We sell automation parts by catalogue, and machine builders keep asking for a small air-driven rotary table to index or flip fixtures between two positions. I want one we can have made under contract, 20,000 a year, for about €70 each. The maker is a pneumatics machine shop. Two limits there: moulds and dies must open straight, with no side slides, and assembly is by hand with simple gauges.

It must swing up to 190 degrees, with both end positions adjustable, right down to no swing. We need 1.8 N m at 0.5 MPa and 2.2 N m at 0.6 MPa, on dry air from 0.1 to 0.6 MPa. Speed is 0.2 to 0.7 s per 90 degrees, so a mean of 450 degrees a second at most. It carries 14 kg (137 N up or down), 147 N sideways at the table face and 4 N m of tilt. It has to stop 0.116 J of moving load by itself, because customers won't add hardware. Keep it inside 170 x 80 mm and 60 mm high, everything included, and under 1.1 kg. Leave a hole of at least 8 mm up the middle for their tubes and wires.

It has to fit what customers already own. Tooling locates on a 60 h9 rim or in a 28 H9 recess, with eight M6 on a 43 mm circle and a 4 mm pin at radius 21.5, midway between two screws. The unit bolts down at two points 76 mm apart, either side of the table's centre, with M8 from above or M10 from below. It centres on a 17 mm spigot in an H9 bore and a 4 mm pin 25 mm from the centre. Air comes through M5 fittings, from one end or from the sides. Our 4 mm round magnetic switches should fit along both sides. It works indoors, in ordinary factory air.

## Design

**What 2.2 N m and 170 mm ask for**

Torque and length pull against each other. Friction will take perhaps a tenth, so I aim for 2.4 N m of ideal torque at 0.6 MPa. The stops matter as much: they must absorb the load and also the air that keeps pushing, and they must adjust over the whole swing.

A vane drive could be small. A 43 mm chamber 20 mm deep gives the torque. But its vane seals along square corners, and adjustable stops need an arm and a space of their own. A rack piston can run straight into its stop.

One rack piston would need a 25.5 mm bore and a stop at each end. Each stop stands about 34 mm out of its cover, which makes the unit some 185 mm long. It would also load the pinion sideways with 305 N all through the swing. Two pistons on opposite sides of the pinion, moving opposite ways, give a pure couple while the table swings, and both stops can sit at one end. I take two 18 mm bores, 30 mm apart.

**Choosing the pinion radius**

Each piston has 254 mm², so 0.6 MPa gives 153 N. At an 8 mm pitch radius the pair makes 2 x 152.7 x 8 = 2.44 N m. The 190 degree stroke is 26.5 mm.

A 12 mm radius would allow slimmer bores, but stroke and rack both grow by 13 mm and the unit reaches about 178 mm. At 6 mm, the tooth roots would stand only 1.25 mm outside an 8 mm hole. So it is module 1 with 16 teeth. A profile shift of 0.5 avoids undercut and leaves 2.75 mm between the roots and a 9 mm hole.

The flank pressure is √(163 N x 113,000 / (π x 9 x 2.74)), about 490 MPa. That is too much for a soft stainless rack. The pistons are 420 stainless, turned, with teeth cut and induction hardened. The pinion is 42CrMo4, turned, hobbed, hardened at the teeth and ground on its journals. Its neck flares on a 16.25 mm arc, which clears a 32 mm hob by 0.25 mm. That arc sets how high the upper bearing sits.

**Carrying the table**

The table turns on a 25 x 37 x 7 ball bearing at the top and a 12 x 21 x 5 at the foot, 32 mm apart between centres. A side load of 147 N at the face puts 147 x 49 / 32 = 225 N on the upper one and 78 N on the lower. The 4 N m tilt adds 125 N to each. At a stop, the halted rack holds the pinion against the other one, so both push it the same way with 305 N in all. That adds 100 N above and 205 N below, which makes 450 and 408 N at worst. Typical static ratings are about 2.6 kN and over 600 N. An angular contact pair would be stiffer, but the €70 aim decides for deep groove bearings.

The upper bearing takes all the thrust. With 137 N that counts as 0.6 x 450 + 0.5 x 137 = 339 N, so the 450 N governs. A turned aluminium retainer clamps its outer ring, and the retainer's sleeve pilots in a 42 mm register. The inner ring is pressed on the pinion. The foot slides in the lower bearing, so the two can't fight each other.

The table is turned from 6061. Six M4 screws hold it to the pinion. At 2 N m each gives about 2,500 N, so friction holds 6 x 2,500 x 0.1 x 9 mm = 13.5 N m. The pin only sets the angle.

**Stopping inside the air chamber**

Two bought M10 x 1 hydraulic absorbers screw through one cover, one facing each piston. One turn is 1 mm, or 7.2 degrees. Each can take away half the swing, so together they reach zero. With one of them 13 turns in, the swing is 97 degrees.

Over the 6 mm stroke the air adds 305 N x 6 mm = 1.83 J to the load's 0.116 J. I therefore ask for 3 J a stroke. Air at 0.6 MPa also pushes the 3 mm rod in with 4.2 N, so the absorber must be sealed for a pressurised chamber and have a 6 to 9 N return spring. A lock nut over a bonded washer seals the thread.

**A body that brings its own air lines**

All the ports are at one end, yet each must feed the near end of one bore and the far end of the other. Drilling a 3 mm passage through 93 mm of aluminium is slow. The body is extruded in 6063 instead, and the passages, switch grooves and side flutes come with the section. It is then sawn, machined and anodised. This is the main choice made for cost.

The covers are die-cast A380, 12 mm thick. All their pockets draw straight, and the side ports are drilled afterwards. In the end cover, two channels cross to the opposite bores under a stamped 2 mm plate. Moulded nitrile seals the joints, with small nibs that keep each seal in its cover during handling.

The pistons run on split acetal rings, with a nitrile lip seal at each end. At full stroke the seals stay 4 mm clear of the gear opening, so the gear space needs no pressure seal. Each piston carries a magnet in its back, with an air gap round it so that the steel doesn't short its field to the switches.

There is no wiring inside. The customer's hoses and wires go up the middle. The body's top also has four M6 threads and a locating slot.

**Putting it together by hand**

1. Press the small bearing into the body.
2. Slide in both pistons without their seals. A gauge in each bore holds the rack upright by a keyway in its end and sets its position.
3. Lower the pinion, with its bearing on, into mesh. Its teeth are pointed underneath to find the gaps. Fit the retainer.
4. Push each seal in from its own end of the bore, so no lip crosses the gear opening, and lock it with a turned retainer and a push-on ring.
5. Fit the table, the covers on their dowels, the plugs and the absorbers.

Absorbers change from outside, and seals come out through the ends. With an absorber removed, a piston meets its cover before the teeth run out.

**Check against the brief**

- Swing of 190 degrees, adjustable to zero: met.
- Torque: to be tested, and tight. At 93% in the meshes, 2.44 N m becomes 2.27, which leaves 0.07 N m for seals and bearings. At 0.5 MPa, 1.89 N m stands against 1.8. If friction takes more, the pinion needs 18 teeth, for 2.75 N m ideal.
- Starting at 0.1 MPa, and 0.2 to 0.7 s per 90 degrees: to be tested.
- Thrust of 137 N, side load of 147 N and tilt of 4 N m: met on static bearing load. Life and play at the rim are to be tested.
- Stopping 0.116 J: 1.95 J against the 3 J I ask for, not shown until an absorber is chosen and its maker confirms it. At 0.2 s per 90 degrees, with the stop met at twice the mean speed, this allows only about 0.0009 kg m² of inertia, so 14 kg is not a free choice of load. Even at 0.7 s, a 14 kg disc can be only 80 mm across. The buyer must still say which loads turn how fast.
- Size: met, 151 x 70.8 x 54 mm over absorbers and plugs.
- Mass: met, 0.99 kg.
- Centre hole: met, 9 mm.
- Tooling, mounting and M5 air connections: met in size, with a 60 mm rim, 28 mm recess, eight M6 on 43 mm and a pin slot at 21.5 mm; M8 or M10 76 mm apart, a 17 mm bore and a slot at 25 mm; M5 at one end and both sides. The table's drawing must add the rim's h9 and the recess's H9.
- Switches: the grooves fit, the magnetic field is to be tested.
- Straight-opening tools and simple gauges: met.
- €70: not costed; quotes for 20,000 a year are needed before release. The extrusion, the cast covers and the plain ball bearings serve it.

Some weak spots stay open. About 1 mm of metal separates the M10 threads from the bores, and about 1.4 mm remains outside the cover screws; the first needs a leak test with the M10 screws tight, the second a check for cracks after tightening. The gear space isn't sealed against dust, beyond the bearings' shields; if factory air proves too dirty for those, the bearings need rubber seals. A tooling screw that reaches through the 10 mm table jams on the retainer 0.5 mm below, so those threads must be made blind. Away from the stops there is gear backlash; at a stop, the piston that hasn't met one keeps pushing and takes it up.

design.py (build123d, millimetres) builds the pieces and their assembly, and ends with product, the parts list, where each made piece names the folder of its shop programs. Its other words: bodies: what moves as one, the first standing still; joins: how the copies of a body hold; joints: a tree, each at 0 in the pose drawn; after: joints that move first; holds_by: the pair that keeps a setting, or hand, or load; flexible: thin and springy; stops: copies that meet at the end of a range; couples: gears, screws, belts and cables; followers: pushed along until they touch; order: each copy with the way it comes from, and how far; show: about six seconds of the product at work; stands: false if it is held, hung or bolted down; mounted: what a wall, door or bench holds; carries: the load of its use; yearly: how many are made in a year; spec: the ratings, loads, sizes and flows of such a product; drives: what moves each axis; tools: tool points with their payload. Part 1 of 2:

FILE: design.py
"""Pneumatic rotary table, frame size 20: two rack pistons turn a hollow pinion between two shock absorbers."""

from math import acos, cos, degrees, pi, radians, sin, sqrt, tan

from build123d import *


# ---- Housing
LENGTH, WIDTH, HEIGHT, TABLE_TOP = 117, 65, 37, 54
COVER_T = 12
BODY_L = LENGTH - 2 * COVER_T
EDGE = 0.3  # lead-in of seats and mouth of tapped holes
PITCH = {2: 0.4, 4: 0.7, 5: 0.8, 6: 1, 10: 1.5}  # ISO 261 coarse threads
CLEARANCE_D = {2: 2.2, 4: 4.5, 5: 5.5}  # ISO 273
DRILL_POINT = 140
DRILL_PAST = 2  # pitches of core hole under a blind thread
REAM_SHORT = 0.5  # drilled hole under a blind reamed one

# ---- Body section
RELIEF_W, RELIEF_DEPTH = 24, 0.5  # along top and base
SWITCH_Y, SWITCH_ZS, SWITCH_D, SWITCH_MOUTH = 30, (10, 22), 4.2, 3.2  # C-slots for 4 mm round cylinder switches
FLUTE_DEPTH, FLUTE_R = 3.2, 1.5
FLUTES = [(12.8, 13.7, 18.3, 19.2), (25.5, 26, 34, 34.5)]  # heights of mouth, floor, floor, mouth
CORNER_R = 0.4
BORE_D, BORE_Y, BORE_Z = 18, 15, 16
BORE_LEAD = 0.3  # 30 degree lead-in for the lip seals, which go in heel first
PORT_Y, PORT_Z = 23, 30
PASSAGE_D = 3  # air to the far ends, in line with the end ports

# ---- Holes in the body
MOUNT_PITCH, MOUNT_D, MOUNT_CBORE_D, MOUNT_CBORE_DEPTH = 76, 8.6, 14, 8.5  # for ISO 4762 M8
MOUNT_THREAD, MOUNT_THREAD_DEPTH = 10, 15  # from the base
TOP_THREAD, TOP_THREAD_DEPTH, TOP_SPAN = 6, 8, 34
CENTRING_D, CENTRING_DEPTH = 17, 2.5  # H9, in the base
SLOT_W, SLOT_L, SLOT_DEPTH = 4, 6, 4.5  # H9 locating slots for ISO 2338 pins
TOP_SLOT_R, TOP_SLOT_ANGLE, BASE_SLOT_X = 36, 45, 25
COVER_THREAD, COVER_SCREW_L, COVER_THREAD_DEPTH = 5, 16, 11
UPPER_SCREW, LOWER_SCREW = (10.5, 32.5), (24, 4.5)
DOWEL_HOLE_D, DOWEL_HOLE_DEPTH, DOWEL_AT = 3, 3, (16.3, 33.7)  # H7, for the covers' cast-on dowels
WINDOW_D = 22  # gear space
REGISTER_D = 42  # H7, for the retainer's sleeve; bored in line with the small bearing's seat
UNDERCUT_D, UNDERCUT_DEPTH = 34, 4  # clears the large bearing's inner ring and the pinion's flange

# ---- Bearings: bore, outside, width, inner ring's outside
BIG_BORE, BIG_D, BIG_W, BIG_LAND = 25, 37, 7, 28.8  # ISO 15 size 6805
SMALL_BORE, SMALL_D, SMALL_W, SMALL_LAND = 12, 21, 5, 14.9  # ISO 15 size 6801
BIG_Z, SMALL_Z = 33.5, CENTRING_DEPTH
BIG_TOP, SMALL_TOP = BIG_Z + BIG_W, SMALL_Z + SMALL_W
BEARING_PRESS = 0.012  # more would take up the balls' play; each bearing also lies between two shoulders
HEAD_D, FOOT_D = BIG_BORE + BEARING_PRESS, SMALL_BORE - 0.01  # ground journals: the head is pressed in (m5), the foot slides (g5)
SMALL_SEAT_D, FOOT_FLOAT = SMALL_D - BEARING_PRESS, 0.3  # the small bearing is pressed into the body (N7) and takes no thrust

# ---- Gearing
MODULE, TEETH, PRESSURE_ANGLE, SHIFT, BACKLASH = 1, 16, 20, 0.5, 0.04  # backlash off each member
PITCH_R = MODULE * TEETH / 2
TIP_R, ROOT_R = PITCH_R + MODULE * (SHIFT + 1), PITCH_R + MODULE * (SHIFT - 1.25)
FOOT_Z, FOOT_TOP, GEAR_Z, GEAR_W = 3, SMALL_TOP + FOOT_FLOAT, 11, 9
GEAR_TOP = GEAR_Z + GEAR_W
NECK_D, FLANGE_D = 14, 27
HOB_D = 32  # DIN 58411; the neck flares to the flange on an arc that stays clear of the hob at the end of its cut
FLARE_R, FLARE_CENTRE = ROOT_R + HOB_D / 2 - NECK_D / 2, ROOT_R + HOB_D / 2
ENTRY_D, ENTRY_R, ENTRY_ANGLE = 3.2, 9.2, 60  # a cone sunk into the lower end of each gap points the teeth, which then find the racks' gaps
RUNOUT_W, RUNOUT_DEPTH = 0.8, 0.2  # grinding reliefs
HOLLOW_D = 9  # way for the user's tubes and wires
RACK_GAPS, RACK_FLAT_L = 14, 44  # with an absorber taken out, a piston meets its cover before the teeth run out
RACK_LINE = BORE_Y - PITCH_R - SHIFT * MODULE  # from the piston's axis
RACK_TIP = RACK_LINE + MODULE
SWING = 190
TURNED = 45
MM_PER_DEGREE = PITCH_R * pi / 180
STROKE = SWING * MM_PER_DEGREE

# ---- Rack piston; lengths from its middle
PISTON_L, PISTON_D = 65, 17.6
WEAR_FROM, WEAR_GROOVE_W, WEAR_GROOVE_D = 23, 2.5, 16
WEAR_D, WEAR_W, WEAR_SPLIT = BORE_D - 0.15, 2.3, 1
SEAT_FROM, SEAT_W, SEAT_D = 26.5, 3.2, 13
SPIGOT_FROM, SPIGOT_D = SEAT_FROM + SEAT_W, 8
KEYWAY_W, KEYWAY_FLOOR, KEYWAY_L = 2, 2.8, 2.5  # in both spigots, on the teeth's side: a setting gauge holds the rack upright by it
LIP_H, LIP_T, LIP_HEEL, LIP_SQUEEZE = 2.8, 0.9, 1.2, 0.3
KEEPER_D, KEEPER_BORE, KEEPER_T, KEEPER_RECESS_D, KEEPER_FLOOR = 17.2, 8.2, 2, 14.5, 1.2
PUSH_RING_D, PUSH_RING_RIM, PUSH_RING_T, PUSH_RING_H, PUSH_RING_TEETH, PUSH_RING_BITE = 14, 11, 0.25, 0.8, 6, 0.1
MAGNET_D, MAGNET_T, MAGNET_SEAT_D, MAGNET_FLOOR = 6, 3, 6.1, 5.2
MAGNET_GAP_D, MAGNET_GAP_FLOOR = 10, 6  # air round the magnet, so that the steel doesn't short its field to the switches

# ---- Bearing retainer
RETAINER_D, RETAINER_TOP = 61, HEIGHT + 6.5
RETAINER_Z = HEIGHT + 0.2  # it bears on the outer ring, not on the body
RETAINER_H = RETAINER_TOP - RETAINER_Z
RETAINER_BORE, RETAINER_PCD = UNDERCUT_D, 51
SLEEVE_D, SLEEVE_GAP = REGISTER_D - 0.02, 0.3  # the sleeve seats the large bearing, is the pilot (g6) in the body, and ends short of the floor
SLEEVE_L = RETAINER_Z - BIG_Z - SLEEVE_GAP
RETAINER_THREAD, RETAINER_SCREW_L, RETAINER_THREAD_DEPTH = 4, 10, 8
RETAINER_CBORE_D, RETAINER_CBORE_DEPTH = 7.5, 3  # DIN 7984 heads
INDEX_MARKS, INDEX_D, INDEX_DEPTH = 4, 1.5, 0.25
RIM_CHAMFER = 0.5

# ---- Table
TABLE_D, TABLE_T, TABLE_CHAMFER = 60, 10, 1
RECESS_D, RECESS_DEPTH, WELL_D, WELL_DEPTH = 28, 6, 26, 12
HUB_D, PILOT_D, PILOT_L = 30, BIG_BORE - 0.03, 2.1
TABLE_Z = BIG_TOP - 2  # the pilot lands on the pinion before the hub meets the inner ring
TABLE_H = TABLE_TOP - TABLE_Z
TOOL_HOLES, TOOL_THREAD, TOOL_PCD = 8, 6, 43
TABLE_SLOT_R, TABLE_SLOT_ANGLE = 21.5, -22.5
HUB_SCREWS, HUB_THREAD, HUB_PCD, HUB_ANGLE = 6, 4, 18, 45
HUB_SCREW_L, HUB_THREAD_DEPTH = 8, 5.6
PIN_D, PIN_L, PIN_DEPTH, PIN_SOCKET, PIN_ANGLE = 3, 6, 4, 2.2, HUB_ANGLE + 210  # clocks the table; shut in between two blind holes
TICK_D, TICK_DEPTH, TICK_SECTORS = 1, 0.2, 8
TICK_LENGTHS = {0: 4.5, 2: 3, 4: 3, 6: 3, 8: 3, 10: 3.8, 15: 3.8, 20: 3.8}  # by degrees from a tool hole
TICKS = sorted({(side * angle, length) for angle, length in TICK_LENGTHS.items() for side in (1, -1)})
TICK_R = (TABLE_D + TICK_D) / 2 - TICK_DEPTH

# ---- Covers: X across, Y up, Z outward from the joint face
DRAFT, CORE_DRAFT = 1.4, 3.5
FACING, FLOOR_R, SEAT_R = 0.6, 0.8, 0.5  # stock on the joint face, and radii in cored pockets and gasket seats
COVER_CORNER_R, COVER_EDGE_R = 1, 0.5
SET_BACK = 0.2  # all round from the body's outline, so that the unit stands on the body alone
DOWEL_D, DOWEL_L, DOWEL_STOCK = DOWEL_HOLE_D - 0.08, 2, 0.5  # two on each joint face, cast on and milled to size
SWITCH_NOTCH_W = 5
SCREW_NOTCH_W, SCREW_NOTCH_DEPTH = 9.2, 5.5
SCREW_SEAT = COVER_T - SCREW_NOTCH_DEPTH
PORT_THREAD, PORT_THREAD_DEPTH, PORT_WAY_D = 5, 4.8, 2.5  # ISO 16030 M5 air ports
SIDE_PORT_Z, SIDE_PORT_IN, SPOT_D, SPOT_DEPTH = 30.5, 6, 10, 0.7
BEAD_W, BEAD_H, BEAD_SEAT = 1.3, 2, 1.6  # the gaskets' oval beads are squeezed 20%
GROOVE_W, GROOVE_WALL = 1.9, 1  # each bead lies between two walls and fills 80% of its groove
NIB_D, NIB_H, NIB_STEP = 2, 1, 12  # nibs grip both walls by 0.1, so that a gasket stays in a cover that is carried on edge
TIE_D, WEB_T, WEB_PLAY, PASSAGE_BEAD_R = 1, 1.2, 0.15, 2.5
POCKET_R, POCKET_TIP_R = 11, 4.8  # outside of the gasket round bore and passage
AIR_DEPTH, AIR_LEDGE, AIR_Y, AIR_CORNER_R, BOSS_D = 4, 0.7, 17, 1, 12.5  # air pocket beside each absorber's boss
CORE_DEPTH, CORE_WALL, CORE_R = 8.5, 2, 1.5
SAVER_L, SAVER_W, SAVER_DEPTH, SAVER_AT = 9, 2.4, 6, (14, 2.6)  # metal savers under the absorbers
END_SAVER_AT = (0, 31.5)  # a metal saver between the end cover's upper screws
PLATE_T, PLATE_PLAY, PLATE_LOBE_R = 2, 0.35, 3.2
PLATE_HEAD_D, PLATE_HEAD_H = 3, 0.6  # JCIS 10-70 miniature head
PLATE_SEAT = BEAD_SEAT + PLATE_T
PLATE_THREAD, PLATE_SCREW_L, PLATE_THREAD_DEPTH = 2, 5, 4.5
UPPER_PLATE_SCREW = (16, 28.4)  # one beside each passage, where the air in the channel lifts the plate off its seal
LOWER_PLATE_SCREW = (-8, 5.3)  # beside the long channel; turned over, the plate's lobe doesn't enter its pocket
CHANNEL_W, CHANNEL_R = 2.8, 5
CHANNEL_LAND_W = CHANNEL_W + 2 * GROOVE_WALL
CHANNELS = [[(PORT_Y, PORT_Z), (21.5, 22), (-11, 22)],
            [(-PORT_Y, PORT_Z), (-19.5, 12), (BORE_Y, 12)]]  # each passage to the opposite bore

# ---- Shock absorbers, nuts and plugs
ABSORBER_Y, ABSORBER_THREAD, ABSORBER_PITCH = 13.75, 10, 1
ABSORBER_L, ABSORBER_STROKE, NOSE_D, NOSE_L, ROD_D, ROD_GUIDED = 46.7, 6, 8.6, 1.4, 3, 12
TAIL_D, TAIL_L, TAIL_SLOT_W, TAIL_SLOT_DEPTH, OIL_SCREW_D = 8.8, 6, 1.2, 1.5, 3.5
NEAR_TURNS_IN = 13  # the near absorber is set for a swing of 97 degrees
NUT_AF, NUT_T = 14, 5
SLOT_TURNS, NUT_TURNS, PLUG_TURN = (110, 75), (40, 10), 30
SEAL_WASHER_D, SEAL_WASHER_T = 18, 1.6
SEAL_LIP_D, SEAL_LIP_PROUD = 12.5, 0.2
PLUG_AF, PLUG_HEAD, PLUG_L, PLUG_WASHER_D, PLUG_WASHER_T = 7, 3.1, 4, 7.8, 0.5
COVER_HEAD, HUB_HEAD, LOW_HEAD = (8.5, 5, 4), (7, 4, 3), (7, 2.8, 2.5)  # diameter, height and key of ISO 4762 M5 and M4 and DIN 7984 M4

UP = (Align.CENTER, Align.CENTER, Align.MIN)
DOWN = (Align.CENTER, Align.CENTER, Align.MAX)


def pair(y, z):
    return [(-y, z), (y, z)]


def polar(radius, angle):
    return (radius * cos(radians(angle)), radius * sin(radians(angle)))


COVER_SCREWS = pair(*UPPER_SCREW) + pair(*LOWER_SCREW)
PLATE_SCREWS = [LOWER_PLATE_SCREW, *pair(*UPPER_PLATE_SCREW)]
BORES, PASSAGES, DOWELS = pair(BORE_Y, BORE_Z), pair(PORT_Y, PORT_Z), pair(*DOWEL_AT)
MOUNT_HOLES = pair(MOUNT_PITCH / 2, 0)
TOP_HOLES = pair(MOUNT_PITCH / 2, -TOP_SPAN / 2) + pair(-MOUNT_PITCH / 2, TOP_SPAN / 2)
RETAINER_HOLES = [polar(RETAINER_PCD / 2, 45 + 90 * k) for k in range(4)]
HUB_HOLES = [polar(HUB_PCD / 2, HUB_ANGLE + 360 / HUB_SCREWS * k) for k in range(HUB_SCREWS)]
TABLE_HOLES = [polar(TOOL_PCD / 2, 360 / TOOL_HOLES * k) for k in range(TOOL_HOLES)]
PIN_AT = polar(HUB_PCD / 2, PIN_ANGLE)
TOOTH_ENTRIES = [polar(ENTRY_R, 360 / TEETH * k) for k in range(TEETH)]
PLATE_HOLES = [end for way in CHANNELS for end in (way[0], way[-1])]
PORT_END = Plane((-BODY_L / 2, 0, 0), x_dir=(0, -1, 0), z_dir=(-1, 0, 0))
FAR_END = Plane((BODY_L / 2, 0, 0), x_dir=(0, 1, 0), z_dir=(1, 0, 0))
BASE = Plane((0, 0, 0), x_dir=(1, 0, 0), z_dir=(0, 0, -1))
PARTING = Plane.XY.offset(-FACING)
SIDE_PORTS = [Plane((side * (WIDTH / 2 - SPOT_DEPTH), SIDE_PORT_Z, COVER_T - SIDE_PORT_IN), x_dir=(0, 1, 0), z_dir=(side, 0, 0)) for side in (1, -1)]


# ---- Shared features

def turned(profile):
    """A solid about Z from (radius, z) corners."""
    with BuildPart(mode=Mode.PRIVATE) as part:
        with BuildSketch(Plane.XZ) as half:
            Polygon(*profile, align=None)
        revolve(half.sketch, Axis.Z)
    return part.part


def point_length(d):
    return d / 2 / tan(radians(DRILL_POINT / 2))


def drilled_hole(d, depth):
    return turned([(0, 0), (0, -depth - point_length(d)), (d / 2, -depth), (d / 2, 0)])


def tapped_hole(d, depth):
    """A blind thread with its countersink and core hole, from z = 0 down."""
    core, drilled = d - PITCH[d], depth + DRILL_PAST * PITCH[d]
    return turned([(0, 0), (0, -drilled - point_length(core)), (core / 2, -drilled), (core / 2, -depth), (d / 2, -depth), (d / 2, -EDGE), (d / 2 + EDGE, 0)])


def mouth(d, size=EDGE, angle=45):
    """The lead-in of a hole, from z = 0 down."""
    depth = size / tan(radians(angle))
    return turned([(0, 0), (0, -depth), (d / 2, -depth), (d / 2 + size, 0)])


def locating_slot():
    with BuildPart(mode=Mode.PRIVATE) as slot:
        with BuildSketch(BASE) as wall:
            SlotOverall(SLOT_L, SLOT_W)
        extrude(wall.sketch, SLOT_DEPTH)
        with BuildSketch(BASE) as rim:
            SlotOverall(SLOT_L + 2 * EDGE, SLOT_W + 2 * EDGE)
        extrude(rim.sketch, EDGE, taper=45)
    return slot.part


def ring(bore, outside, height):
    with BuildPart(mode=Mode.PRIVATE) as part:
        Cylinder(outside / 2, height, align=UP)
        Hole(bore / 2)
    return part.part


def teardrop(side, inset=0.0):
    """The outline round one bore and its air passage."""
    bore, tip = Vector(side * BORE_Y, BORE_Z), Vector(side * PORT_Y, PORT_Z)
    large, small, way = POCKET_R - inset, POCKET_TIP_R - inset, (tip - bore).normalized()
    spread = degrees(acos((large - small) / (tip - bore).length))
    left, right = way.rotate(Axis.Z, spread), way.rotate(Axis.Z, -spread)
    with BuildSketch(mode=Mode.PRIVATE) as drop:
        with BuildLine():
            Line(bore + right * large, tip + right * small)
            ThreePointArc(tip + right * small, tip + way * small, tip + left * small)
            Line(tip + left * small, bore + left * large)
            ThreePointArc(bore + left * large, bore - way * large, bore + right * large)
        make_face()
    return drop.sketch


def plate_outline(inset=0.0):
    with BuildSketch(mode=Mode.PRIVATE) as outline:
        add([teardrop(side, inset) for side in (1, -1)])
        with Locations((0, BORE_Z)):
            Rectangle(2 * BORE_Y, 2 * (POCKET_R - inset))
        with Locations(*PLATE_SCREWS):
            Circle(PLATE_LOBE_R - inset)
        for way in (1, -1):  # out and back: rounds every inside corner
            offset(amount=way * (CORE_R + inset))
    return outline.sketch


def channel_outline(width, link=0.0):
    """Both crossover channels; a link ties the two loops of their seal together."""
    with BuildSketch(mode=Mode.PRIVATE) as outline:
        for way in CHANNELS:
            with BuildLine():
                FilletPolyline(*way, radius=CHANNEL_R)
                offset(amount=width / 2)
            make_face()
        if link:
            upper, lower = (way[-1][1] for way in CHANNELS)
            with Locations((0, (upper + lower) / 2)):
                Rectangle(link, upper - lower)
    return outline.sketch


# ---- Body

def body_section(bore_d=BORE_D):
    """The extruded profile: X across, Y up."""
    side, floor = WIDTH / 2, WIDTH / 2 - FLUTE_DEPTH
    with BuildSketch(mode=Mode.PRIVATE) as section:
        Rectangle(side, HEIGHT, align=Align.MIN)
        for low, floor_low, floor_high, high in FLUTES:
            Polygon((side, low), (side, high), (floor, floor_high), (floor, floor_low), align=None, mode=Mode.SUBTRACT)
        with Locations(*[(SWITCH_Y, z) for z in SWITCH_ZS]):
            Circle(SWITCH_D / 2, mode=Mode.SUBTRACT)
            Rectangle(SWITCH_D, SWITCH_MOUTH, align=(Align.MIN, Align.CENTER), mode=Mode.SUBTRACT)
        fillet(section.vertices().filter_by(lambda v: abs(v.X - floor) < 0.01), FLUTE_R)
        fillet(section.vertices().group_by(Axis.X)[-1], CORNER_R)
        mirror(about=Plane.YZ)
        with Locations(Location((0, 0)), Location((0, HEIGHT), 180)):
            Trapezoid(RELIEF_W, RELIEF_DEPTH, 45, align=(Align.CENTER, Align.MIN), mode=Mode.SUBTRACT)
        with Locations(*BORES):
            Circle(bore_d / 2, mode=Mode.SUBTRACT)
        with Locations(*PASSAGES):
            Circle(PASSAGE_D / 2, mode=Mode.SUBTRACT)
    return section.sketch


def make_body():
    with BuildPart() as body:
        with BuildSketch(Plane.YZ):
            add(body_section())
        extrude(amount=BODY_L / 2, both=True)
        with Locations(PORT_END, FAR_END):
            with Locations(*BORES):
                add(mouth(BORE_D, BORE_LEAD, 30), mode=Mode.SUBTRACT)
            with Locations(*COVER_SCREWS):
                add(tapped_hole(COVER_THREAD, COVER_THREAD_DEPTH), mode=Mode.SUBTRACT)
            with Locations(*DOWELS):
                add(drilled_hole(DOWEL_HOLE_D, DOWEL_HOLE_DEPTH + REAM_SHORT), mode=Mode.SUBTRACT)
                add(mouth(DOWEL_HOLE_D), mode=Mode.SUBTRACT)
        with Locations((0, 0, HEIGHT)):
            Hole(REGISTER_D / 2, HEIGHT - BIG_Z)
            add(mouth(REGISTER_D, RELIEF_DEPTH + EDGE), mode=Mode.SUBTRACT)
            Hole(UNDERCUT_D / 2, HEIGHT - BIG_Z + UNDERCUT_DEPTH)
            Hole(WINDOW_D / 2, HEIGHT - SMALL_TOP)
            Hole(SMALL_SEAT_D / 2, HEIGHT - SMALL_Z)
            Hole(CENTRING_D / 2)
            with Locations(*RETAINER_HOLES):
                add(tapped_hole(RETAINER_THREAD, RETAINER_THREAD_DEPTH), mode=Mode.SUBTRACT)
            with Locations(*TOP_HOLES):
                add(tapped_hole(TOP_THREAD, TOP_THREAD_DEPTH), mode=Mode.SUBTRACT)
            with Locations(*MOUNT_HOLES):
                CounterBoreHole(MOUNT_D / 2, MOUNT_CBORE_D / 2, MOUNT_CBORE_DEPTH)
            with PolarLocations(TOP_SLOT_R, 1, TOP_SLOT_ANGLE):
                add(locating_slot(), mode=Mode.SUBTRACT)
        with Locations((0, 0, SMALL_TOP)):
            add(mouth(SMALL_SEAT_D), mode=Mode.SUBTRACT)
        with Locations(BASE):
            add(mouth(CENTRING_D, RELIEF_DEPTH + EDGE), mode=Mode.SUBTRACT)
            with Locations(*MOUNT_HOLES):
                Hole(MOUNT_THREAD / 2, MOUNT_THREAD_DEPTH)
                add(mouth(MOUNT_THREAD, RELIEF_DEPTH + EDGE), mode=Mode.SUBTRACT)
            with Locations((BASE_SLOT_X, 0, -RELIEF_DEPTH)):
                add(locating_slot(), mode=Mode.SUBTRACT)
    return body.part


# ---- Covers

def cover_blank():
    """The die-cast outside that both covers share."""
    with BuildPart(mode=Mode.PRIVATE) as blank:
        with BuildSketch(PARTING):
            with Locations((0, HEIGHT / 2)):
                RectangleRounded(WIDTH - 2 * SET_BACK, HEIGHT - 2 * SET_BACK, COVER_CORNER_R)
        extrude(amount=FACING + COVER_T, taper=DRAFT)
        with BuildSketch(Plane.XY.offset(COVER_T)):
            with Locations(*[at for z in SWITCH_ZS for at in pair(WIDTH / 2, z)]):
                SlotCenterToCenter(WIDTH - 2 * SWITCH_Y, SWITCH_NOTCH_W)
        extrude(amount=-COVER_T - 2 * FACING, taper=DRAFT, mode=Mode.SUBTRACT)
        fillet(blank.faces().sort_by(Axis.Z)[-1].edges(), COVER_EDGE_R)
        for y, z in COVER_SCREWS:
            rim = HEIGHT if z > BORE_Z else 0
            with BuildSketch(Plane.XY.offset(COVER_T)):
                SlotCenterPoint((y, rim), (y, z), SCREW_NOTCH_W)
            extrude(amount=-SCREW_NOTCH_DEPTH, taper=DRAFT, mode=Mode.SUBTRACT)
        with BuildSketch(PARTING):
            with Locations(*DOWELS):
                Circle(DOWEL_D / 2 + DOWEL_STOCK)
        extrude(amount=FACING - DOWEL_L, taper=CORE_DRAFT)
    return blank.part


def faced(casting):
    """A cover with its joint face and both dowels milled."""
    with BuildPart(mode=Mode.PRIVATE) as cover:
        add(casting)
        split(bisect_by=Plane.XY)
        with Locations(*DOWELS):
            Cylinder(DOWEL_D / 2, DOWEL_L, align=DOWN)
        chamfer(cover.edges().group_by(Axis.Z)[0], EDGE)
    return cover.part


def cored_pocket(outline, depth, top=-FACING, floor_r=0.0):
    """A drafted pocket in a cover's joint face."""
    with BuildPart(mode=Mode.PRIVATE) as pocket:
        extrude(Plane.XY.offset(top) * outline, depth - top, taper=CORE_DRAFT)
        if floor_r:
            fillet(pocket.edges().group_by(Axis.Z)[-1], floor_r)
    return pocket.part


def air_pocket(side):
    """From the port down to the bore, above and outside the absorber's boss."""
    with BuildSketch(mode=Mode.PRIVATE) as pocket:
        add(teardrop(side, GROOVE_W + GROOVE_WALL + AIR_LEDGE))
        with Locations((side * ABSORBER_Y, BORE_Z)):
            Circle(BOSS_D / 2, mode=Mode.SUBTRACT)
        Rectangle(2 * AIR_Y, HEIGHT, align=(Align.CENTER, Align.MIN), mode=Mode.SUBTRACT)
        Rectangle(WIDTH, BORE_Z, align=(Align.CENTER, Align.MIN), mode=Mode.SUBTRACT)
        fillet(pocket.vertices().filter_by(lambda v: abs(v.X - side * AIR_Y) < 0.01 or abs(v.Y - BORE_Z) < 0.01), AIR_CORNER_R)
    return pocket.sketch


def port_cover_casting():
    with BuildSketch(mode=Mode.PRIVATE) as waist:
        with Locations((0, HEIGHT / 2)):
            Rectangle(2 * UPPER_SCREW[0], HEIGHT - 2 * CORE_WALL)
        with Locations(*BORES):
            Circle(POCKET_R + CORE_R, mode=Mode.SUBTRACT)
        with Locations(*pair(*UPPER_SCREW)):
            Circle(SCREW_NOTCH_W / 2 + CORE_WALL, mode=Mode.SUBTRACT)
        with Locations(*pair(UPPER_SCREW[0], CORE_WALL)):
            Circle(2 * CORE_WALL, mode=Mode.SUBTRACT)
        fillet(waist.vertices().filter_by(lambda v: round(v.Y, 2) not in (BORE_Z, UPPER_SCREW[1])), CORE_R)
    flare = FACING * tan(radians(CORE_DRAFT))
    with BuildPart(mode=Mode.PRIVATE) as casting:
        add(cover_blank())
        for side in (1, -1):
            add(cored_pocket(teardrop(side, -flare) - teardrop(side, GROOVE_W + flare), BEAD_SEAT, floor_r=SEAT_R), mode=Mode.SUBTRACT)
            add(cored_pocket(teardrop(side, GROOVE_W + GROOVE_WALL - flare), BEAD_SEAT, floor_r=SEAT_R), mode=Mode.SUBTRACT)
            add(cored_pocket(air_pocket(side), AIR_DEPTH, BEAD_SEAT, FLOOR_R), mode=Mode.SUBTRACT)
        add(cored_pocket(waist.sketch, CORE_DEPTH, floor_r=FLOOR_R), mode=Mode.SUBTRACT)
        with BuildSketch(mode=Mode.PRIVATE) as savers:
            with Locations(*pair(*SAVER_AT)):
                SlotOverall(SAVER_L, SAVER_W)
        add(cored_pocket(savers.sketch, SAVER_DEPTH, floor_r=SEAT_R), mode=Mode.SUBTRACT)
    return casting.part


def make_port_cover():
    with BuildPart() as cover:
        add(faced(port_cover_casting()))
        with Locations((0, 0, COVER_T)):
            with Locations(*COVER_SCREWS):
                Hole(CLEARANCE_D[COVER_THREAD] / 2)
            with Locations(*pair(ABSORBER_Y, BORE_Z)):
                CounterSinkHole(ABSORBER_THREAD / 2, ABSORBER_THREAD / 2 + EDGE, counter_sink_angle=90)
            with Locations(*PASSAGES):
                add(tapped_hole(PORT_THREAD, PORT_THREAD_DEPTH), mode=Mode.SUBTRACT)
                Hole(PORT_WAY_D / 2, COVER_T - AIR_DEPTH + 1)
        with Locations(*SIDE_PORTS):
            Cylinder(SPOT_D / 2, 2 * SPOT_DEPTH, align=UP, mode=Mode.SUBTRACT)
            add(tapped_hole(PORT_THREAD, PORT_THREAD_DEPTH), mode=Mode.SUBTRACT)
            add(drilled_hole(PORT_WAY_D, WIDTH / 2 - SPOT_DEPTH - PORT_Y), mode=Mode.SUBTRACT)
    return cover.part


def end_cover_casting():
    with BuildPart(mode=Mode.PRIVATE) as casting:
        add(cover_blank())
        add(cored_pocket(plate_outline(), PLATE_SEAT), mode=Mode.SUBTRACT)
        groove = channel_outline(CHANNEL_LAND_W + 2 * GROOVE_W, 3 * TIE_D) - channel_outline(CHANNEL_LAND_W)
        add(cored_pocket(groove, PLATE_SEAT + BEAD_SEAT, PLATE_SEAT, SEAT_R), mode=Mode.SUBTRACT)
        add(cored_pocket(channel_outline(CHANNEL_W), CORE_DEPTH, PLATE_SEAT, FLOOR_R), mode=Mode.SUBTRACT)
        with BuildSketch(mode=Mode.PRIVATE) as saver:
            with Locations(END_SAVER_AT):
                SlotOverall(SAVER_L, SAVER_W)
        add(cored_pocket(saver.sketch, SAVER_DEPTH, floor_r=SEAT_R), mode=Mode.SUBTRACT)
    return casting.part


def make_end_cover():
    with BuildPart() as cover:
        add(faced(end_cover_casting()))
        with Locations(*COVER_SCREWS):
            Hole(CLEARANCE_D[COVER_THREAD] / 2)
        with Locations(*[Location((y, z, PLATE_SEAT), (180, 0, 0)) for y, z in PLATE_SCREWS]):
            add(tapped_hole(PLATE_THREAD, PLATE_THREAD_DEPTH), mode=Mode.SUBTRACT)
    return cover.part


def make_crossover_plate():
    with BuildPart() as plate:
        extrude(plate_outline(PLATE_PLAY), PLATE_T)
        with Locations(*PLATE_HOLES):
            Hole(PASSAGE_D / 2)
        with Locations(*PLATE_SCREWS):
            Hole(CLEARANCE_D[PLATE_THREAD] / 2)
    return plate.part


def along(path):
    """Evenly spaced places for nibs."""
    count = round(path.length / NIB_STEP)
    return [path @ ((k + 0.5) / count) for k in range(count)]


def cord(path):
    with BuildPart(mode=Mode.PRIVATE) as loop:
        with BuildSketch(Plane(path @ 0, x_dir=(0, 0, 1), z_dir=path % 0)) as section:
            SlotOverall(BEAD_H, BEAD_W)
        sweep(section.sketch, path)
        with Locations(*along(path)):
            Cylinder(NIB_D / 2, NIB_H)
    return loop.part


def bead_ring(radius):
    with BuildPart(mode=Mode.PRIVATE) as bead:
        with BuildSketch(Plane.XZ) as section:
            with Locations((radius, 0)):
                SlotOverall(BEAD_H, BEAD_W, rotation=90)
        revolve(section.sketch, Axis.Z)
    return bead.part


def make_channel_seal():
    upper, lower = (way[-1][1] for way in CHANNELS)
    loop_w = CHANNEL_LAND_W + GROOVE_W
    with BuildPart() as seal:
        for loop in channel_outline(loop_w).wires():
            add(cord(loop))
        with Locations((0, (upper + lower) / 2)):
            Cylinder(TIE_D / 2, upper - lower - loop_w, rotation=(90, 0, 0))
    return seal.part


def make_port_gasket():
    with BuildPart() as gasket:
        add(cord(teardrop(1, GROOVE_W / 2).wire()))
    return gasket.part


def make_end_gasket():
    """Four beads on a thinner web, which backs them against the wall of the recess and grips it with its nibs."""
    beads = ((BORES, POCKET_R - GROOVE_W / 2), (PASSAGES, PASSAGE_BEAD_R))
    with BuildPart() as gasket:
        with BuildSketch():
            add(plate_outline(WEB_PLAY))
            with Locations(*along(plate_outline().wire().offset_2d(-NIB_D / 2))):
                Circle(NIB_D / 2)
            for centres, radius in (*beads, (PLATE_SCREWS, PLATE_HEAD_D / 2 + EDGE)):
                with Locations(*centres):
                    Circle(radius, mode=Mode.SUBTRACT)
        extrude(amount=WEB_T / 2, both=True)
        for centres, radius in beads:
            with Locations(*centres):
                add(bead_ring(radius))
    return gasket.part


# ---- Pistons

def make_rack_piston():
    """Along X, with the teeth toward +Y."""
    land, groove, seat, spigot, end = PISTON_D / 2, WEAR_GROOVE_D / 2, SEAT_D / 2, SPIGOT_D / 2, PISTON_L / 2
    depth = 2.25 * MODULE
    gap_mouth = pi * MODULE / 2 + BACKLASH + 2 * MODULE * tan(radians(PRESSURE_ANGLE))
    with BuildPart() as piston:
        with BuildSketch():
            Polygon((0, 0), (end, 0), (end, spigot - EDGE), (end - EDGE, spigot), (SPIGOT_FROM, spigot), (SPIGOT_FROM, seat - EDGE), (SPIGOT_FROM - EDGE, seat),
                    (SEAT_FROM, seat), (SEAT_FROM, land), (0, land), align=None)
            with Locations((WEAR_FROM, groove)):
                Rectangle(WEAR_GROOVE_W, land, align=Align.MIN, mode=Mode.SUBTRACT)
            mirror(about=Plane.YZ)
        revolve(axis=Axis.X)
        with BuildSketch():
            with Locations((0, RACK_TIP)):
                Rectangle(RACK_FLAT_L, land, align=(Align.CENTER, Align.MIN))
                with GridLocations(pi * MODULE, 0, RACK_GAPS, 1):
                    Trapezoid(gap_mouth, depth, 90 - PRESSURE_ANGLE, rotation=180, align=(Align.CENTER, Align.MIN))
        extrude(amount=land, both=True, mode=Mode.SUBTRACT)
        with BuildSketch(Plane.XZ.offset(-KEYWAY_FLOOR)):
            with Locations(*pair(end, 0)):
                SlotOverall(2 * KEYWAY_L, KEYWAY_W)
        extrude(amount=-spigot, mode=Mode.SUBTRACT)
        with Locations(Plane.XZ.offset(MAGNET_FLOOR)):
            Cylinder(MAGNET_SEAT_D / 2, land, align=UP, mode=Mode.SUBTRACT)
        with Locations(Plane.XZ.offset(MAGNET_GAP_FLOOR)):
            Cylinder(MAGNET_GAP_D / 2, land, align=UP, mode=Mode.SUBTRACT)
    return piston.part


def make_piston_seal():
    """A U-cup as moulded, open toward +Z."""
    inner, outer, heel = SEAT_D / 2, BORE_D / 2, PISTON_D / 2
    with BuildPart() as seal:
        with BuildSketch(Plane.XZ):
            Polygon((inner, 0), (heel, 0), (heel, LIP_HEEL / 2), (outer + LIP_SQUEEZE, LIP_H), (outer + LIP_SQUEEZE - LIP_T, LIP_H), (heel - LIP_T, LIP_HEEL),
                    (inner + LIP_T, LIP_HEEL), (inner - LIP_SQUEEZE + LIP_T, LIP_H), (inner - LIP_SQUEEZE, LIP_H), (inner, LIP_HEEL / 2), align=None)
        revolve(axis=Axis.Z)
    return seal.part


def make_wear_ring():
    with BuildPart() as wear:
        add(ring(WEAR_GROOVE_D, WEAR_D, WEAR_W))
        Box(WEAR_D, WEAR_SPLIT, WEAR_W, align=(Align.MIN, Align.CENTER, Align.MIN), mode=Mode.SUBTRACT)
    return wear.part


def make_seal_retainer():
    with BuildPart() as keeper:
        Cylinder(KEEPER_D / 2, KEEPER_T, align=UP)
        chamfer(keeper.edges().sort_by(Axis.Z)[-1], EDGE)
        with Locations((0, 0, KEEPER_T)):
            CounterBoreHole(KEEPER_BORE / 2, KEEPER_RECESS_D / 2, KEEPER_T - KEEPER_FLOOR)
    return keeper.part


# ---- Pinion, retainer and table

def gear_outline():
    """Involute teeth, with a gap on each of the X and Y axes."""
    base = PITCH_R * cos(radians(PRESSURE_ANGLE))
    thickness = MODULE * (pi / 2 + 2 * SHIFT * tan(radians(PRESSURE_ANGLE))) - BACKLASH

    def involute(radius):
        pressure = acos(min(base / radius, 1))
        return tan(pressure) - pressure

    def half_angle(radius):
        return degrees(thickness / 2 / PITCH_R + involute(PITCH_R) - involute(radius))

    radii = [base + (TIP_R - base) * (k / 5) ** 2 for k in range(6)]
    step = 360 / TEETH
    with BuildSketch(mode=Mode.PRIVATE) as gear:
        with BuildLine():
            for middle in [step * (k + 0.5) for k in range(TEETH)]:
                rising = [polar(r, middle - half_angle(r)) for r in radii]
                falling = [polar(r, middle + half_angle(r)) for r in reversed(radii)]
                root = half_angle(base)
                Line(polar(ROOT_R, middle - root), rising[0])
                Spline(*rising)
                ThreePointArc(rising[-1], polar(TIP_R, middle), falling[0])
                Spline(*falling)
                Line(falling[-1], polar(ROOT_R, middle + root))
                ThreePointArc(polar(ROOT_R, middle + root), polar(ROOT_R, middle + step / 2), polar(ROOT_R, middle + step - root))
        make_face()
    return gear.sketch


def flare_z(radius):
    """The height at which the pinion's flare has this radius."""
    return GEAR_TOP + sqrt(FLARE_R ** 2 - (FLARE_CENTRE - radius) ** 2)


def make_pinion():
    """Heights are those above the base."""
    foot, head, neck, flange, hollow = FOOT_D / 2, HEAD_D / 2, NECK_D / 2, FLANGE_D / 2, HOLLOW_D / 2
    with BuildPart() as pinion:
        with BuildSketch(Plane.XZ):
            with BuildLine():
                Polyline((flange, flare_z(flange)), (flange, BIG_Z), (head, BIG_Z), (head, TABLE_Z - EDGE), (head - EDGE, TABLE_Z), (hollow, TABLE_Z),
                         (hollow, FOOT_Z), (foot - EDGE, FOOT_Z), (foot, FOOT_Z + EDGE), (foot, FOOT_TOP), (neck, FOOT_TOP), (neck, GEAR_TOP))
                RadiusArc((neck, GEAR_TOP), (flange, flare_z(flange)), FLARE_R)
            make_face()
        revolve(axis=Axis.Z)
        with BuildSketch(Plane.XY.offset(GEAR_Z)):
            add(gear_outline())
            Circle(hollow, mode=Mode.SUBTRACT)
        extrude(amount=GEAR_W)
        with Locations(*[(x, y, GEAR_Z) for x, y in TOOTH_ENTRIES]):
            Cone(ENTRY_D / 2, 0, ENTRY_D / 2 / tan(radians(ENTRY_ANGLE / 2)), align=UP, mode=Mode.SUBTRACT)
        for d, z in ((SMALL_BORE, FOOT_TOP - RUNOUT_W), (BIG_BORE, BIG_Z)):
            with Locations((0, 0, z)):
                add(ring(d - 2 * RUNOUT_DEPTH, d + 1, RUNOUT_W), mode=Mode.SUBTRACT)
        with Locations((0, 0, TABLE_Z), BASE.offset(-FOOT_Z)):
            add(mouth(HOLLOW_D), mode=Mode.SUBTRACT)
        with Locations((0, 0, TABLE_Z)):
            with Locations(*HUB_HOLES):
                add(tapped_hole(HUB_THREAD, HUB_THREAD_DEPTH), mode=Mode.SUBTRACT)
            with Locations(PIN_AT):
                add(drilled_hole(PIN_D, PIN_DEPTH + REAM_SHORT), mode=Mode.SUBTRACT)
                add(mouth(PIN_D), mode=Mode.SUBTRACT)
    return pinion.part


def make_bearing_retainer():
    with BuildPart() as retainer:
        Cylinder(RETAINER_D / 2, RETAINER_H, align=UP)
        chamfer(retainer.edges().sort_by(Axis.Z)[0], EDGE)
        Cylinder(SLEEVE_D / 2, SLEEVE_L, align=DOWN)
        Hole(RETAINER_BORE / 2)
        with Locations((0, 0, BIG_TOP - RETAINER_Z)):
            Cylinder(BIG_D / 2, BIG_W, align=DOWN, mode=Mode.SUBTRACT)
        chamfer(retainer.edges().group_by(Axis.Z)[-1], RIM_CHAMFER)
        chamfer(retainer.edges().group_by(Axis.Z)[0], EDGE)
        with Locations((0, 0, RETAINER_H)):
            with Locations(*RETAINER_HOLES):
                CounterBoreHole(CLEARANCE_D[RETAINER_THREAD] / 2, RETAINER_CBORE_D / 2, RETAINER_CBORE_DEPTH)
        with PolarLocations((RETAINER_D + INDEX_D) / 2 - INDEX_DEPTH, INDEX_MARKS):
            Hole(INDEX_D / 2)
    return retainer.part


def scale_sector():
    """The cutter's strokes in the sector about +X, from z = 0 up."""
    with BuildPart(mode=Mode.PRIVATE) as strokes:
        for angle, length in TICKS:
            with Locations(polar(TICK_R, angle)):
                Cylinder(TICK_D / 2, length, align=UP)
    return strokes.part


def make_table():
    underside = TABLE_H - TABLE_T
    with BuildPart() as table:
        Cylinder(PILOT_D / 2, PILOT_L, align=UP)
        chamfer(table.edges().sort_by(Axis.Z)[0], EDGE)
        with Locations((0, 0, TABLE_H)):
            Cylinder(HUB_D / 2, TABLE_H - PILOT_L, align=DOWN)
            Cylinder(TABLE_D / 2, TABLE_T, align=DOWN)
            Hole(RECESS_D / 2, RECESS_DEPTH)
            Hole(WELL_D / 2, WELL_DEPTH)
            Hole(HOLLOW_D / 2)
        chamfer(table.edges().group_by(Axis.Z)[-1], TABLE_CHAMFER)
        chamfer(table.edges().filter_by_position(Axis.Z, underside, underside).sort_by(SortBy.RADIUS)[-1], RIM_CHAMFER)
        with Locations((0, 0, TABLE_H - RECESS_DEPTH)):
            add(mouth(WELL_D), mode=Mode.SUBTRACT)
        with Locations((0, 0, TABLE_H - WELL_DEPTH)):
            add(mouth(HOLLOW_D), mode=Mode.SUBTRACT)
        with Locations((0, 0, TABLE_H)):
            with Locations(*TABLE_HOLES):
                CounterSinkHole(TOOL_THREAD / 2, TOOL_THREAD / 2 + EDGE, counter_sink_angle=90)
            with PolarLocations(TABLE_SLOT_R, 1, TABLE_SLOT_ANGLE):
                add(locating_slot(), mode=Mode.SUBTRACT)
        with Locations(*HUB_HOLES):
            Hole(CLEARANCE_D[HUB_THREAD] / 2)
        with Locations(Location(PIN_AT, (180, 0, 0))):
            Cylinder(PIN_D / 2, PIN_SOCKET + REAM_SHORT, align=DOWN, mode=Mode.SUBTRACT)
            add(mouth(PIN_D), mode=Mode.SUBTRACT)
        with Locations((0, 0, underside)):
            with PolarLocations(0, TICK_SECTORS):
                add(scale_sector(), mode=Mode.SUBTRACT)
    return table.part


# ---- Bought parts

def make_inner_ring(bore, land, width):
    with BuildPart() as inner:
        add(ring(bore, land, width))
        chamfer(inner.edges().filter_by(GeomType.CIRCLE).group_by(SortBy.RADIUS)[0], EDGE)
    return inner.part


def make_outer_ring(land, outside, width):
    """The outer ring with its balls and shields, which stand back from the faces."""
    with BuildPart() as outer:
        add(ring(land + 0.1, outside, width))
        chamfer(outer.edges().filter_by(GeomType.CIRCLE).group_by(SortBy.RADIUS)[-1], EDGE)
        with Locations((0, 0, 0), (0, 0, width)):
            Cylinder((land + outside) / 4, 2 * EDGE, mode=Mode.SUBTRACT)
    return outer.part


def make_socket_screw(d, length, head_d, head_h, key):
    with BuildPart() as screw:
        Cylinder(head_d / 2, head_h, align=UP)
        Cylinder(d / 2, length, align=DOWN)
        chamfer(screw.edges().sort_by(Axis.Z)[-1], 0.08 * d)
        chamfer(screw.edges().sort_by(Axis.Z)[0], 0.12 * d)
        with BuildSketch(Plane.XY.offset(head_h)):
            RegularPolygon(key / 2, 6, major_radius=False)
        extrude(amount=-0.55 * head_h, mode=Mode.SUBTRACT)
    return screw.part


def cross_recess(span, width, depth):
    with BuildPart(mode=Mode.PRIVATE) as recess:
        with BuildSketch(Plane.XZ, Plane.YZ):
            Trapezoid(span, depth, 52, rotation=180, align=(Align.CENTER, Align.MIN))
        extrude(amount=width / 2, both=True)
    return recess.part


def make_plate_screw():
    with BuildPart() as screw:
        Cylinder(PLATE_HEAD_D / 2, PLATE_HEAD_H, align=UP)
        fillet(screw.edges().sort_by(Axis.Z)[-1], EDGE)
        Cylinder(PLATE_THREAD / 2, PLATE_SCREW_L, align=DOWN)
        with Locations((0, 0, PLATE_HEAD_H)):
            add(cross_recess(2, 0.4, 0.9), mode=Mode.SUBTRACT)
    return screw.part


def hexagon(across_flats, height):
    """A hexagon with its corners turned off at 30 degrees."""
    flat, drop = across_flats / 2 - 0.2, 2 * tan(radians(30))
    with BuildPart(mode=Mode.PRIVATE) as part:
        with BuildSketch():
            RegularPolygon(across_flats / 2, 6, major_radius=False)
        extrude(amount=height)
        add(turned([(0, 0), (flat, 0), (flat + 2, drop), (flat + 2, height - drop), (flat, height), (0, height)]), mode=Mode.INTERSECT)
    return part.part


def make_lock_nut():
    with BuildPart() as nut:
        add(hexagon(NUT_AF, NUT_T))
        Hole(ABSORBER_THREAD / 2)
    return nut.part


def make_side_plug():
    with BuildPart() as plug:
        add(hexagon(PLUG_AF, PLUG_HEAD))
        Cylinder(PORT_THREAD / 2, PLUG_L, align=DOWN)
        chamfer(plug.edges().sort_by(Axis.Z)[0], RIM_CHAMFER)
        with Locations((0, 0, PLUG_HEAD)):
            add(cross_recess(5, 1, 2.4), mode=Mode.SUBTRACT)
    return plug.part


def make_absorber():
    """The nose's stop face is at z = 0 and the slotted tail toward -Z."""
    thread, tail, shoulder = ABSORBER_THREAD / 2, TAIL_D / 2, TAIL_L - ABSORBER_L
    with BuildPart() as absorber:
        with BuildSketch(Plane.XZ):
            Polygon((0, 0), (0, -ABSORBER_L), (tail - RIM_CHAMFER, -ABSORBER_L), (tail, RIM_CHAMFER - ABSORBER_L), (tail, shoulder), (thread, shoulder + thread - tail),
                    (thread, -NOSE_L - thread + NOSE_D / 2), (NOSE_D / 2, -NOSE_L), (NOSE_D / 2, 0), align=None)
        revolve(axis=Axis.Z)
        Hole(ROD_D / 2 + 0.02, ROD_GUIDED + ABSORBER_STROKE)
        with Locations((0, 0, -ABSORBER_L)):
            Box(ABSORBER_THREAD, TAIL_SLOT_W, TAIL_SLOT_DEPTH, align=UP, mode=Mode.SUBTRACT)
            Cylinder(OIL_SCREW_D / 2, TAIL_SLOT_DEPTH + RIM_CHAMFER, align=UP, mode=Mode.SUBTRACT)
            with Locations(BASE.offset(-TAIL_SLOT_DEPTH - RIM_CHAMFER)):
                add(cross_recess(2, 0.4, 0.9), mode=Mode.SUBTRACT)
    return absorber.part


def make_rod(d, length, edge=EDGE):
    with BuildPart() as rod:
        Cylinder(d / 2, length, align=UP)
        chamfer(rod.edges().filter_by(GeomType.CIRCLE), edge)
    return rod.part


def make_push_on_ring():
    rim, tip = PUSH_RING_RIM / 2, SPIGOT_D / 2 - PUSH_RING_BITE
    with BuildPart() as clip:
        with BuildSketch(Plane.XZ):
            Polygon((rim, 0), (PUSH_RING_D / 2, 0), (PUSH_RING_D / 2, PUSH_RING_T), (rim, PUSH_RING_T), (tip, PUSH_RING_H), (tip, PUSH_RING_H - PUSH_RING_T), align=None)
        revolve(axis=Axis.Z)
        with PolarLocations(0, PUSH_RING_TEETH):
            Box(rim, 1.5, 2 * PUSH_RING_H, align=(Align.MIN, Align.CENTER, Align.CENTER), mode=Mode.SUBTRACT)
    return clip.part

# ---- Places

RACK_X = TURNED * MM_PER_DEGREE
STOP_X = -(PISTON_L + STROKE) / 2  # an absorber's nose, set for the full swing
RACKS = [Location((RACK_X, -BORE_Y, BORE_Z)), Location((-RACK_X, BORE_Y, BORE_Z), (0, 0, 180))]
PISTON_ENDS = [rack * Rot(0, turn, 0) for rack in RACKS for turn in (90, -90)]
ABSORBERS = [Location((STOP_X + NEAR_TURNS_IN * ABSORBER_PITCH, -ABSORBER_Y, BORE_Z), (0, 90, SLOT_TURNS[0])), Location((STOP_X, ABSORBER_Y, BORE_Z), (0, 90, SLOT_TURNS[1]))]
NUT_SEATS = [PORT_END.location * Location((side * ABSORBER_Y, BORE_Z, COVER_T), (0, 0, turn)) for side, turn in zip((1, -1), NUT_TURNS)]
PLUG_SEATS = [PORT_END.location * port.location for port in SIDE_PORTS]

if __name__ == "__main__":
    piston, seal, wear_ring, keeper, push_ring = make_rack_piston(), make_piston_seal(), make_wear_ring(), make_seal_retainer(), make_push_on_ring()
    magnet, port_gasket, plate_screw = make_rod(MAGNET_D, MAGNET_T, 0.2), make_port_gasket(), make_plate_screw()
    absorber, rod, nut, plug = make_absorber(), make_rod(ROD_D, ROD_GUIDED + ABSORBER_STROKE), make_lock_nut(), make_side_plug()
    seal_washer = ring(SEAL_LIP_D, SEAL_WASHER_D, SEAL_WASHER_T)
    washer_lip = ring(ABSORBER_THREAD - 2 * SEAL_LIP_PROUD, SEAL_LIP_D, SEAL_WASHER_T + 2 * SEAL_LIP_PROUD)
    plug_washer = ring(PORT_THREAD + 0.1, PLUG_WASHER_D, PLUG_WASHER_T)
    cover_screw = make_socket_screw(COVER_THREAD, COVER_SCREW_L, *COVER_HEAD)
    table_screw = make_socket_screw(HUB_THREAD, HUB_SCREW_L, *HUB_HEAD)
    low_screw = make_socket_screw(RETAINER_THREAD, RETAINER_SCREW_L, *LOW_HEAD)
    port_end, far_end = PORT_END.location, FAR_END.location
    assembly = Compound(children=[
        Location((0, 0, 0)) * make_body(),  # Body-1
        port_end * make_port_cover(),  # Port cover-1
        port_end * Location((0, 0, BEAD_SEAT / 2)) * port_gasket,  # Port gasket-1
        port_end * Location((0, 0, BEAD_SEAT / 2), (0, 180, 0)) * port_gasket,  # Port gasket-2
        far_end * make_end_cover(),  # End cover-1
        far_end * Location((0, 0, PLATE_SEAT + BEAD_SEAT / 2)) * make_channel_seal(),  # Channel seal-1
        far_end * Location((0, 0, BEAD_SEAT)) * make_crossover_plate(),  # Crossover plate-1
        *[far_end * Location((y, z, BEAD_SEAT), (180, 0, 0)) * plate_screw for y, z in PLATE_SCREWS],  # Plate screw
        far_end * Location((0, 0, BEAD_SEAT / 2)) * make_end_gasket(),  # End gasket-1
        *[end * Location((y, z, SCREW_SEAT)) * cover_screw for end in (port_end, far_end) for y, z in COVER_SCREWS],  # Cover screw
        *[seat * plug_washer for seat in PLUG_SEATS],  # Plug washer
        *[seat * Location((0, 0, PLUG_WASHER_T), (0, 0, PLUG_TURN)) * plug for seat in PLUG_SEATS],  # Side plug
        *[rack * piston for rack in RACKS],  # Rack piston
        *[rack * Plane.XZ.offset(MAGNET_FLOOR).location * magnet for rack in RACKS],  # Magnet
        *[end * Location((0, 0, WEAR_FROM + (WEAR_GROOVE_W - WEAR_W) / 2)) * wear_ring for end in PISTON_ENDS],  # Wear ring
        *[end * Location((0, 0, SEAT_FROM)) * seal for end in PISTON_ENDS],  # Piston seal
        *[end * Location((0, 0, SPIGOT_FROM)) * keeper for end in PISTON_ENDS],  # Seal retainer
        *[end * Location((0, 0, SPIGOT_FROM + KEEPER_FLOOR)) * push_ring for end in PISTON_ENDS],  # Push-on ring
        Location((0, 0, SMALL_Z)) * make_outer_ring(SMALL_LAND, SMALL_D, SMALL_W),  # Lower bearing outer-1
        Location((0, 0, SMALL_Z)) * make_inner_ring(SMALL_BORE, SMALL_LAND, SMALL_W),  # Lower bearing inner-1
        Location((0, 0, 0)) * make_pinion(),  # Pinion-1
        Location((0, 0, BIG_Z)) * make_outer_ring(BIG_LAND, BIG_D, BIG_W),  # Upper bearing outer-1
        Location((0, 0, BIG_Z)) * make_inner_ring(BIG_BORE, BIG_LAND, BIG_W),  # Upper bearing inner-1
        Location((0, 0, RETAINER_Z)) * make_bearing_retainer(),  # Bearing retainer-1
        *[Location((x, y, RETAINER_TOP - RETAINER_CBORE_DEPTH)) * low_screw for x, y in RETAINER_HOLES],  # Retainer screw
        Location((*PIN_AT, TABLE_Z - PIN_DEPTH)) * make_rod(PIN_D, PIN_L),  # Parallel pin-1
        Location((0, 0, TABLE_Z)) * make_table(),  # Table-1
        *[Location((x, y, TABLE_TOP - WELL_DEPTH)) * table_screw for x, y in HUB_HOLES],  # Table screw
        *[place * absorber for place in ABSORBERS],  # Shock absorber
        *[place * Location((0, 0, -ROD_GUIDED)) * rod for place in ABSORBERS],  # Absorber rod
        *[seat * seal_washer for seat in NUT_SEATS],  # Seal washer
        *[seat * Location((0, 0, -SEAL_LIP_PROUD)) * washer_lip for seat in NUT_SEATS],  # Seal washer lip
        *[seat * Location((0, 0, SEAL_WASHER_T)) * nut for seat in NUT_SEATS],  # Lock nut
    ])


def copies(name, *numbers):
    return [f"{name}-{n}" for n in numbers]


def piston_parts(n):
    ends = (2 * n - 1, 2 * n)
    return [f"Rack piston-{n}", f"Magnet-{n}", *[copy for name in ("Wear ring", "Piston seal", "Seal retainer", "Push-on ring") for copy in copies(name, *ends)]]


def piston_steps(n, way):
    return [{"put": [f"Rack piston-{n}"]}, {"put": [f"Magnet-{n}"], "from": [0, -way, 0], "travel": 15},
            {"put": [f"Wear ring-{2 * n - 1}"], "from": [way, 0, 0], "travel": 20}, {"put": [f"Wear ring-{2 * n}"], "from": [-way, 0, 0], "travel": 20}]


CW_END, CCW_END = -SWING / 2 - TURNED, SWING / 2 - TURNED
RACK_IN, RACK_OUT = CW_END * MM_PER_DEGREE, CCW_END * MM_PER_DEGREE
BACKED_OUT = -360 * NEAR_TURNS_IN
ADJUSTMENT = 360 * STROKE / 2 / ABSORBER_PITCH  # each absorber takes up to half of the swing away
FULL_SWING = {"near adjuster": BACKED_OUT, "near nut": -BACKED_OUT}
# Each stop takes the load's 0.116 J and the air's 305 N x 6 mm = 1.83 J.
# The rod stands in the cylinder's air, which pushes it in: the absorber is the kind that is sealed and sprung for that.
ABSORBER = "hydraulic shock absorber M10x1, stroke 6, 3 J a stroke, for a 0.6 MPa air chamber, return spring 6 to 9 N"
BONDED_SEAL = "thread sealing washer M10x1, steel with NBR lip"
BEARING_6805 = "deep groove ball bearing 6805ZZ C3 25x37x7"

product = {
    "name": "Pneumatic rotary table, size 20, with internal shock absorbers",
    "yearly": 20000,
    "pieces": {
        "Body": {"folder": "body", "material": "aluminium 6063-T6", "finish": "anodised aluminium"},
        "Port cover": {"folder": "port_cover", "material": "aluminium A380", "finish": "#a3a29b paint",
                       "threads": [{"male": False, "d": ABSORBER_THREAD, "pitch": ABSORBER_PITCH, "from": [y, z, BEAD_SEAT], "to": [y, z, COVER_T]} for y, z in pair(ABSORBER_Y, BORE_Z)]},
        "End cover": {"folder": "end_cover", "material": "aluminium A380", "finish": "#a3a29b paint"},
        "Crossover plate": {"folder": "crossover_plate", "material": "aluminium 5052-H32", "finish": "aluminium"},
        "Channel seal": {"folder": "channel_seal", "material": "rubber NBR", "finish": "black rubber"},
        "Port gasket": {"folder": "port_gasket", "material": "rubber NBR", "finish": "black rubber"},
        "End gasket": {"folder": "end_gasket", "material": "rubber NBR", "finish": "black rubber"},
        "Rack piston": {"folder": "rack_piston", "material": "stainless steel 420", "finish": "stainless steel"},
        "Piston seal": {"folder": "piston_seal", "material": "rubber NBR", "finish": "black rubber"},
        "Wear ring": {"folder": "wear_ring", "material": "acetal (POM)", "finish": "white plastic", "flexible": True},
        "Seal retainer": {"folder": "seal_retainer", "material": "aluminium 6061-T6", "finish": "aluminium"},
        "Pinion": {"folder": "pinion", "material": "alloy steel 42CrMo4", "finish": "blackened steel"},
        "Bearing retainer": {"folder": "bearing_retainer", "material": "aluminium 6061-T6", "finish": "anodised aluminium"},
        "Table": {"folder": "table", "material": "aluminium 6061-T6", "finish": "anodised aluminium"},
        "Upper bearing outer": {"bought": BEARING_6805, "material": "bearing steel 100Cr6", "finish": "steel", "grams": 14},
        "Upper bearing inner": {"bought": BEARING_6805, "material": "bearing steel 100Cr6", "finish": "steel", "grams": 8},
        "Lower bearing outer": {"bought": "BEARING 6801"},
        "Lower bearing inner": {"bought": "BEARING 6801"},
        "Shock absorber": {"bought": ABSORBER, "material": "steel", "finish": "#77706a steel", "grams": 22,
                           "threads": [{"male": True, "d": ABSORBER_THREAD, "pitch": ABSORBER_PITCH, "from": [0, 0, TAIL_L - ABSORBER_L], "to": [0, 0, -NOSE_L]}]},
        "Absorber rod": {"bought": ABSORBER, "material": "stainless steel", "finish": "stainless steel", "grams": 1},
        "Lock nut": {"bought": "thin hexagon nut M10x1, 14 across flats", "material": "steel", "finish": "zinc steel", "grams": 3,
                     "threads": [{"male": False, "d": ABSORBER_THREAD, "pitch": ABSORBER_PITCH, "from": [0, 0, 0], "to": [0, 0, NUT_T]}]},
        "Seal washer": {"bought": BONDED_SEAL, "material": "steel", "finish": "blackened steel", "grams": 2},
        "Seal washer lip": {"bought": BONDED_SEAL, "material": "rubber NBR", "finish": "black rubber", "grams": 0.1},
        "Side plug": {"bought": "blanking plug M5, cross-recessed hexagon head", "material": "brass", "finish": "nickel", "grams": 1.4,
                      "threads": [{"male": True, "d": PORT_THREAD, "pitch": PITCH[PORT_THREAD], "from": [0, 0, 0], "to": [0, 0, -PLUG_L]}]},
        "Plug washer": {"bought": "M5 port sealing washer, NBR-coated steel", "material": "steel", "finish": "blackened steel", "grams": 0.1},
        "Cover screw": {"bought": f"ISO4762 M{COVER_THREAD}x{COVER_SCREW_L}", "finish": "stainless steel"},
        "Table screw": {"bought": f"ISO4762 M{HUB_THREAD}x{HUB_SCREW_L}", "finish": "stainless steel"},
        "Retainer screw": {"bought": f"low-head socket screw DIN 7984 M{RETAINER_THREAD}x{RETAINER_SCREW_L}", "material": "steel", "finish": "blackened steel", "grams": 1.6,
                           "threads": [{"male": True, "d": RETAINER_THREAD, "pitch": PITCH[RETAINER_THREAD], "from": [0, 0, 0], "to": [0, 0, -RETAINER_SCREW_L]}]},
        "Plate screw": {"bought": f"miniature cross-head screw JCIS 10-70 M{PLATE_THREAD}x{PLATE_SCREW_L}", "material": "steel", "finish": "zinc steel", "grams": 0.15,
                        "threads": [{"male": True, "d": PLATE_THREAD, "pitch": PITCH[PLATE_THREAD], "from": [0, 0, 0], "to": [0, 0, -PLATE_SCREW_L]}]},
        "Parallel pin": {"bought": f"ISO2338 {PIN_D}x{PIN_L}"},
        "Magnet": {"bought": f"MAGNET {MAGNET_D}x{MAGNET_T}"},
        "Push-on ring": {"bought": "push-on retaining clip for an 8 mm shaft", "material": "spring steel", "finish": "blackened steel", "grams": 0.2, "flexible": True},
    },
    "bodies": {
        "frame": ["Body-1"],
        "table": ["Table-1", "Pinion-1", "Parallel pin-1", "Upper bearing inner-1", "Lower bearing inner-1", *copies("Table screw", *range(1, HUB_SCREWS + 1))],
        "near rack": piston_parts(1),
        "far rack": piston_parts(2),
        "near adjuster": ["Shock absorber-1"],
        "far adjuster": ["Shock absorber-2"],
        "near nut": ["Lock nut-1"],
        "far nut": ["Lock nut-2"],
        "near rod": ["Absorber rod-1"],
        "far rod": ["Absorber rod-2"],
    },
    "joins": [
        # The small bearing's inner ring is a slip fit on the pinion's foot; its balls keep it at the height of the outer ring.
        ["Upper bearing inner-1", "Pinion-1", "press"], ["Lower bearing outer-1", "Body-1", "press"],
        *[[f"Magnet-{n}", f"Rack piston-{n}", "glue"] for n in (1, 2)],
        *[[f"Port gasket-{n}", "Port cover-1", "press"] for n in (1, 2)], ["Channel seal-1", "End cover-1", "press"], ["End gasket-1", "End cover-1", "press"],  # by their nibs
        *[[f"Push-on ring-{n}", f"Rack piston-{(n + 1) // 2}", "clamp"] for n in (1, 2, 3, 4)],
    ],
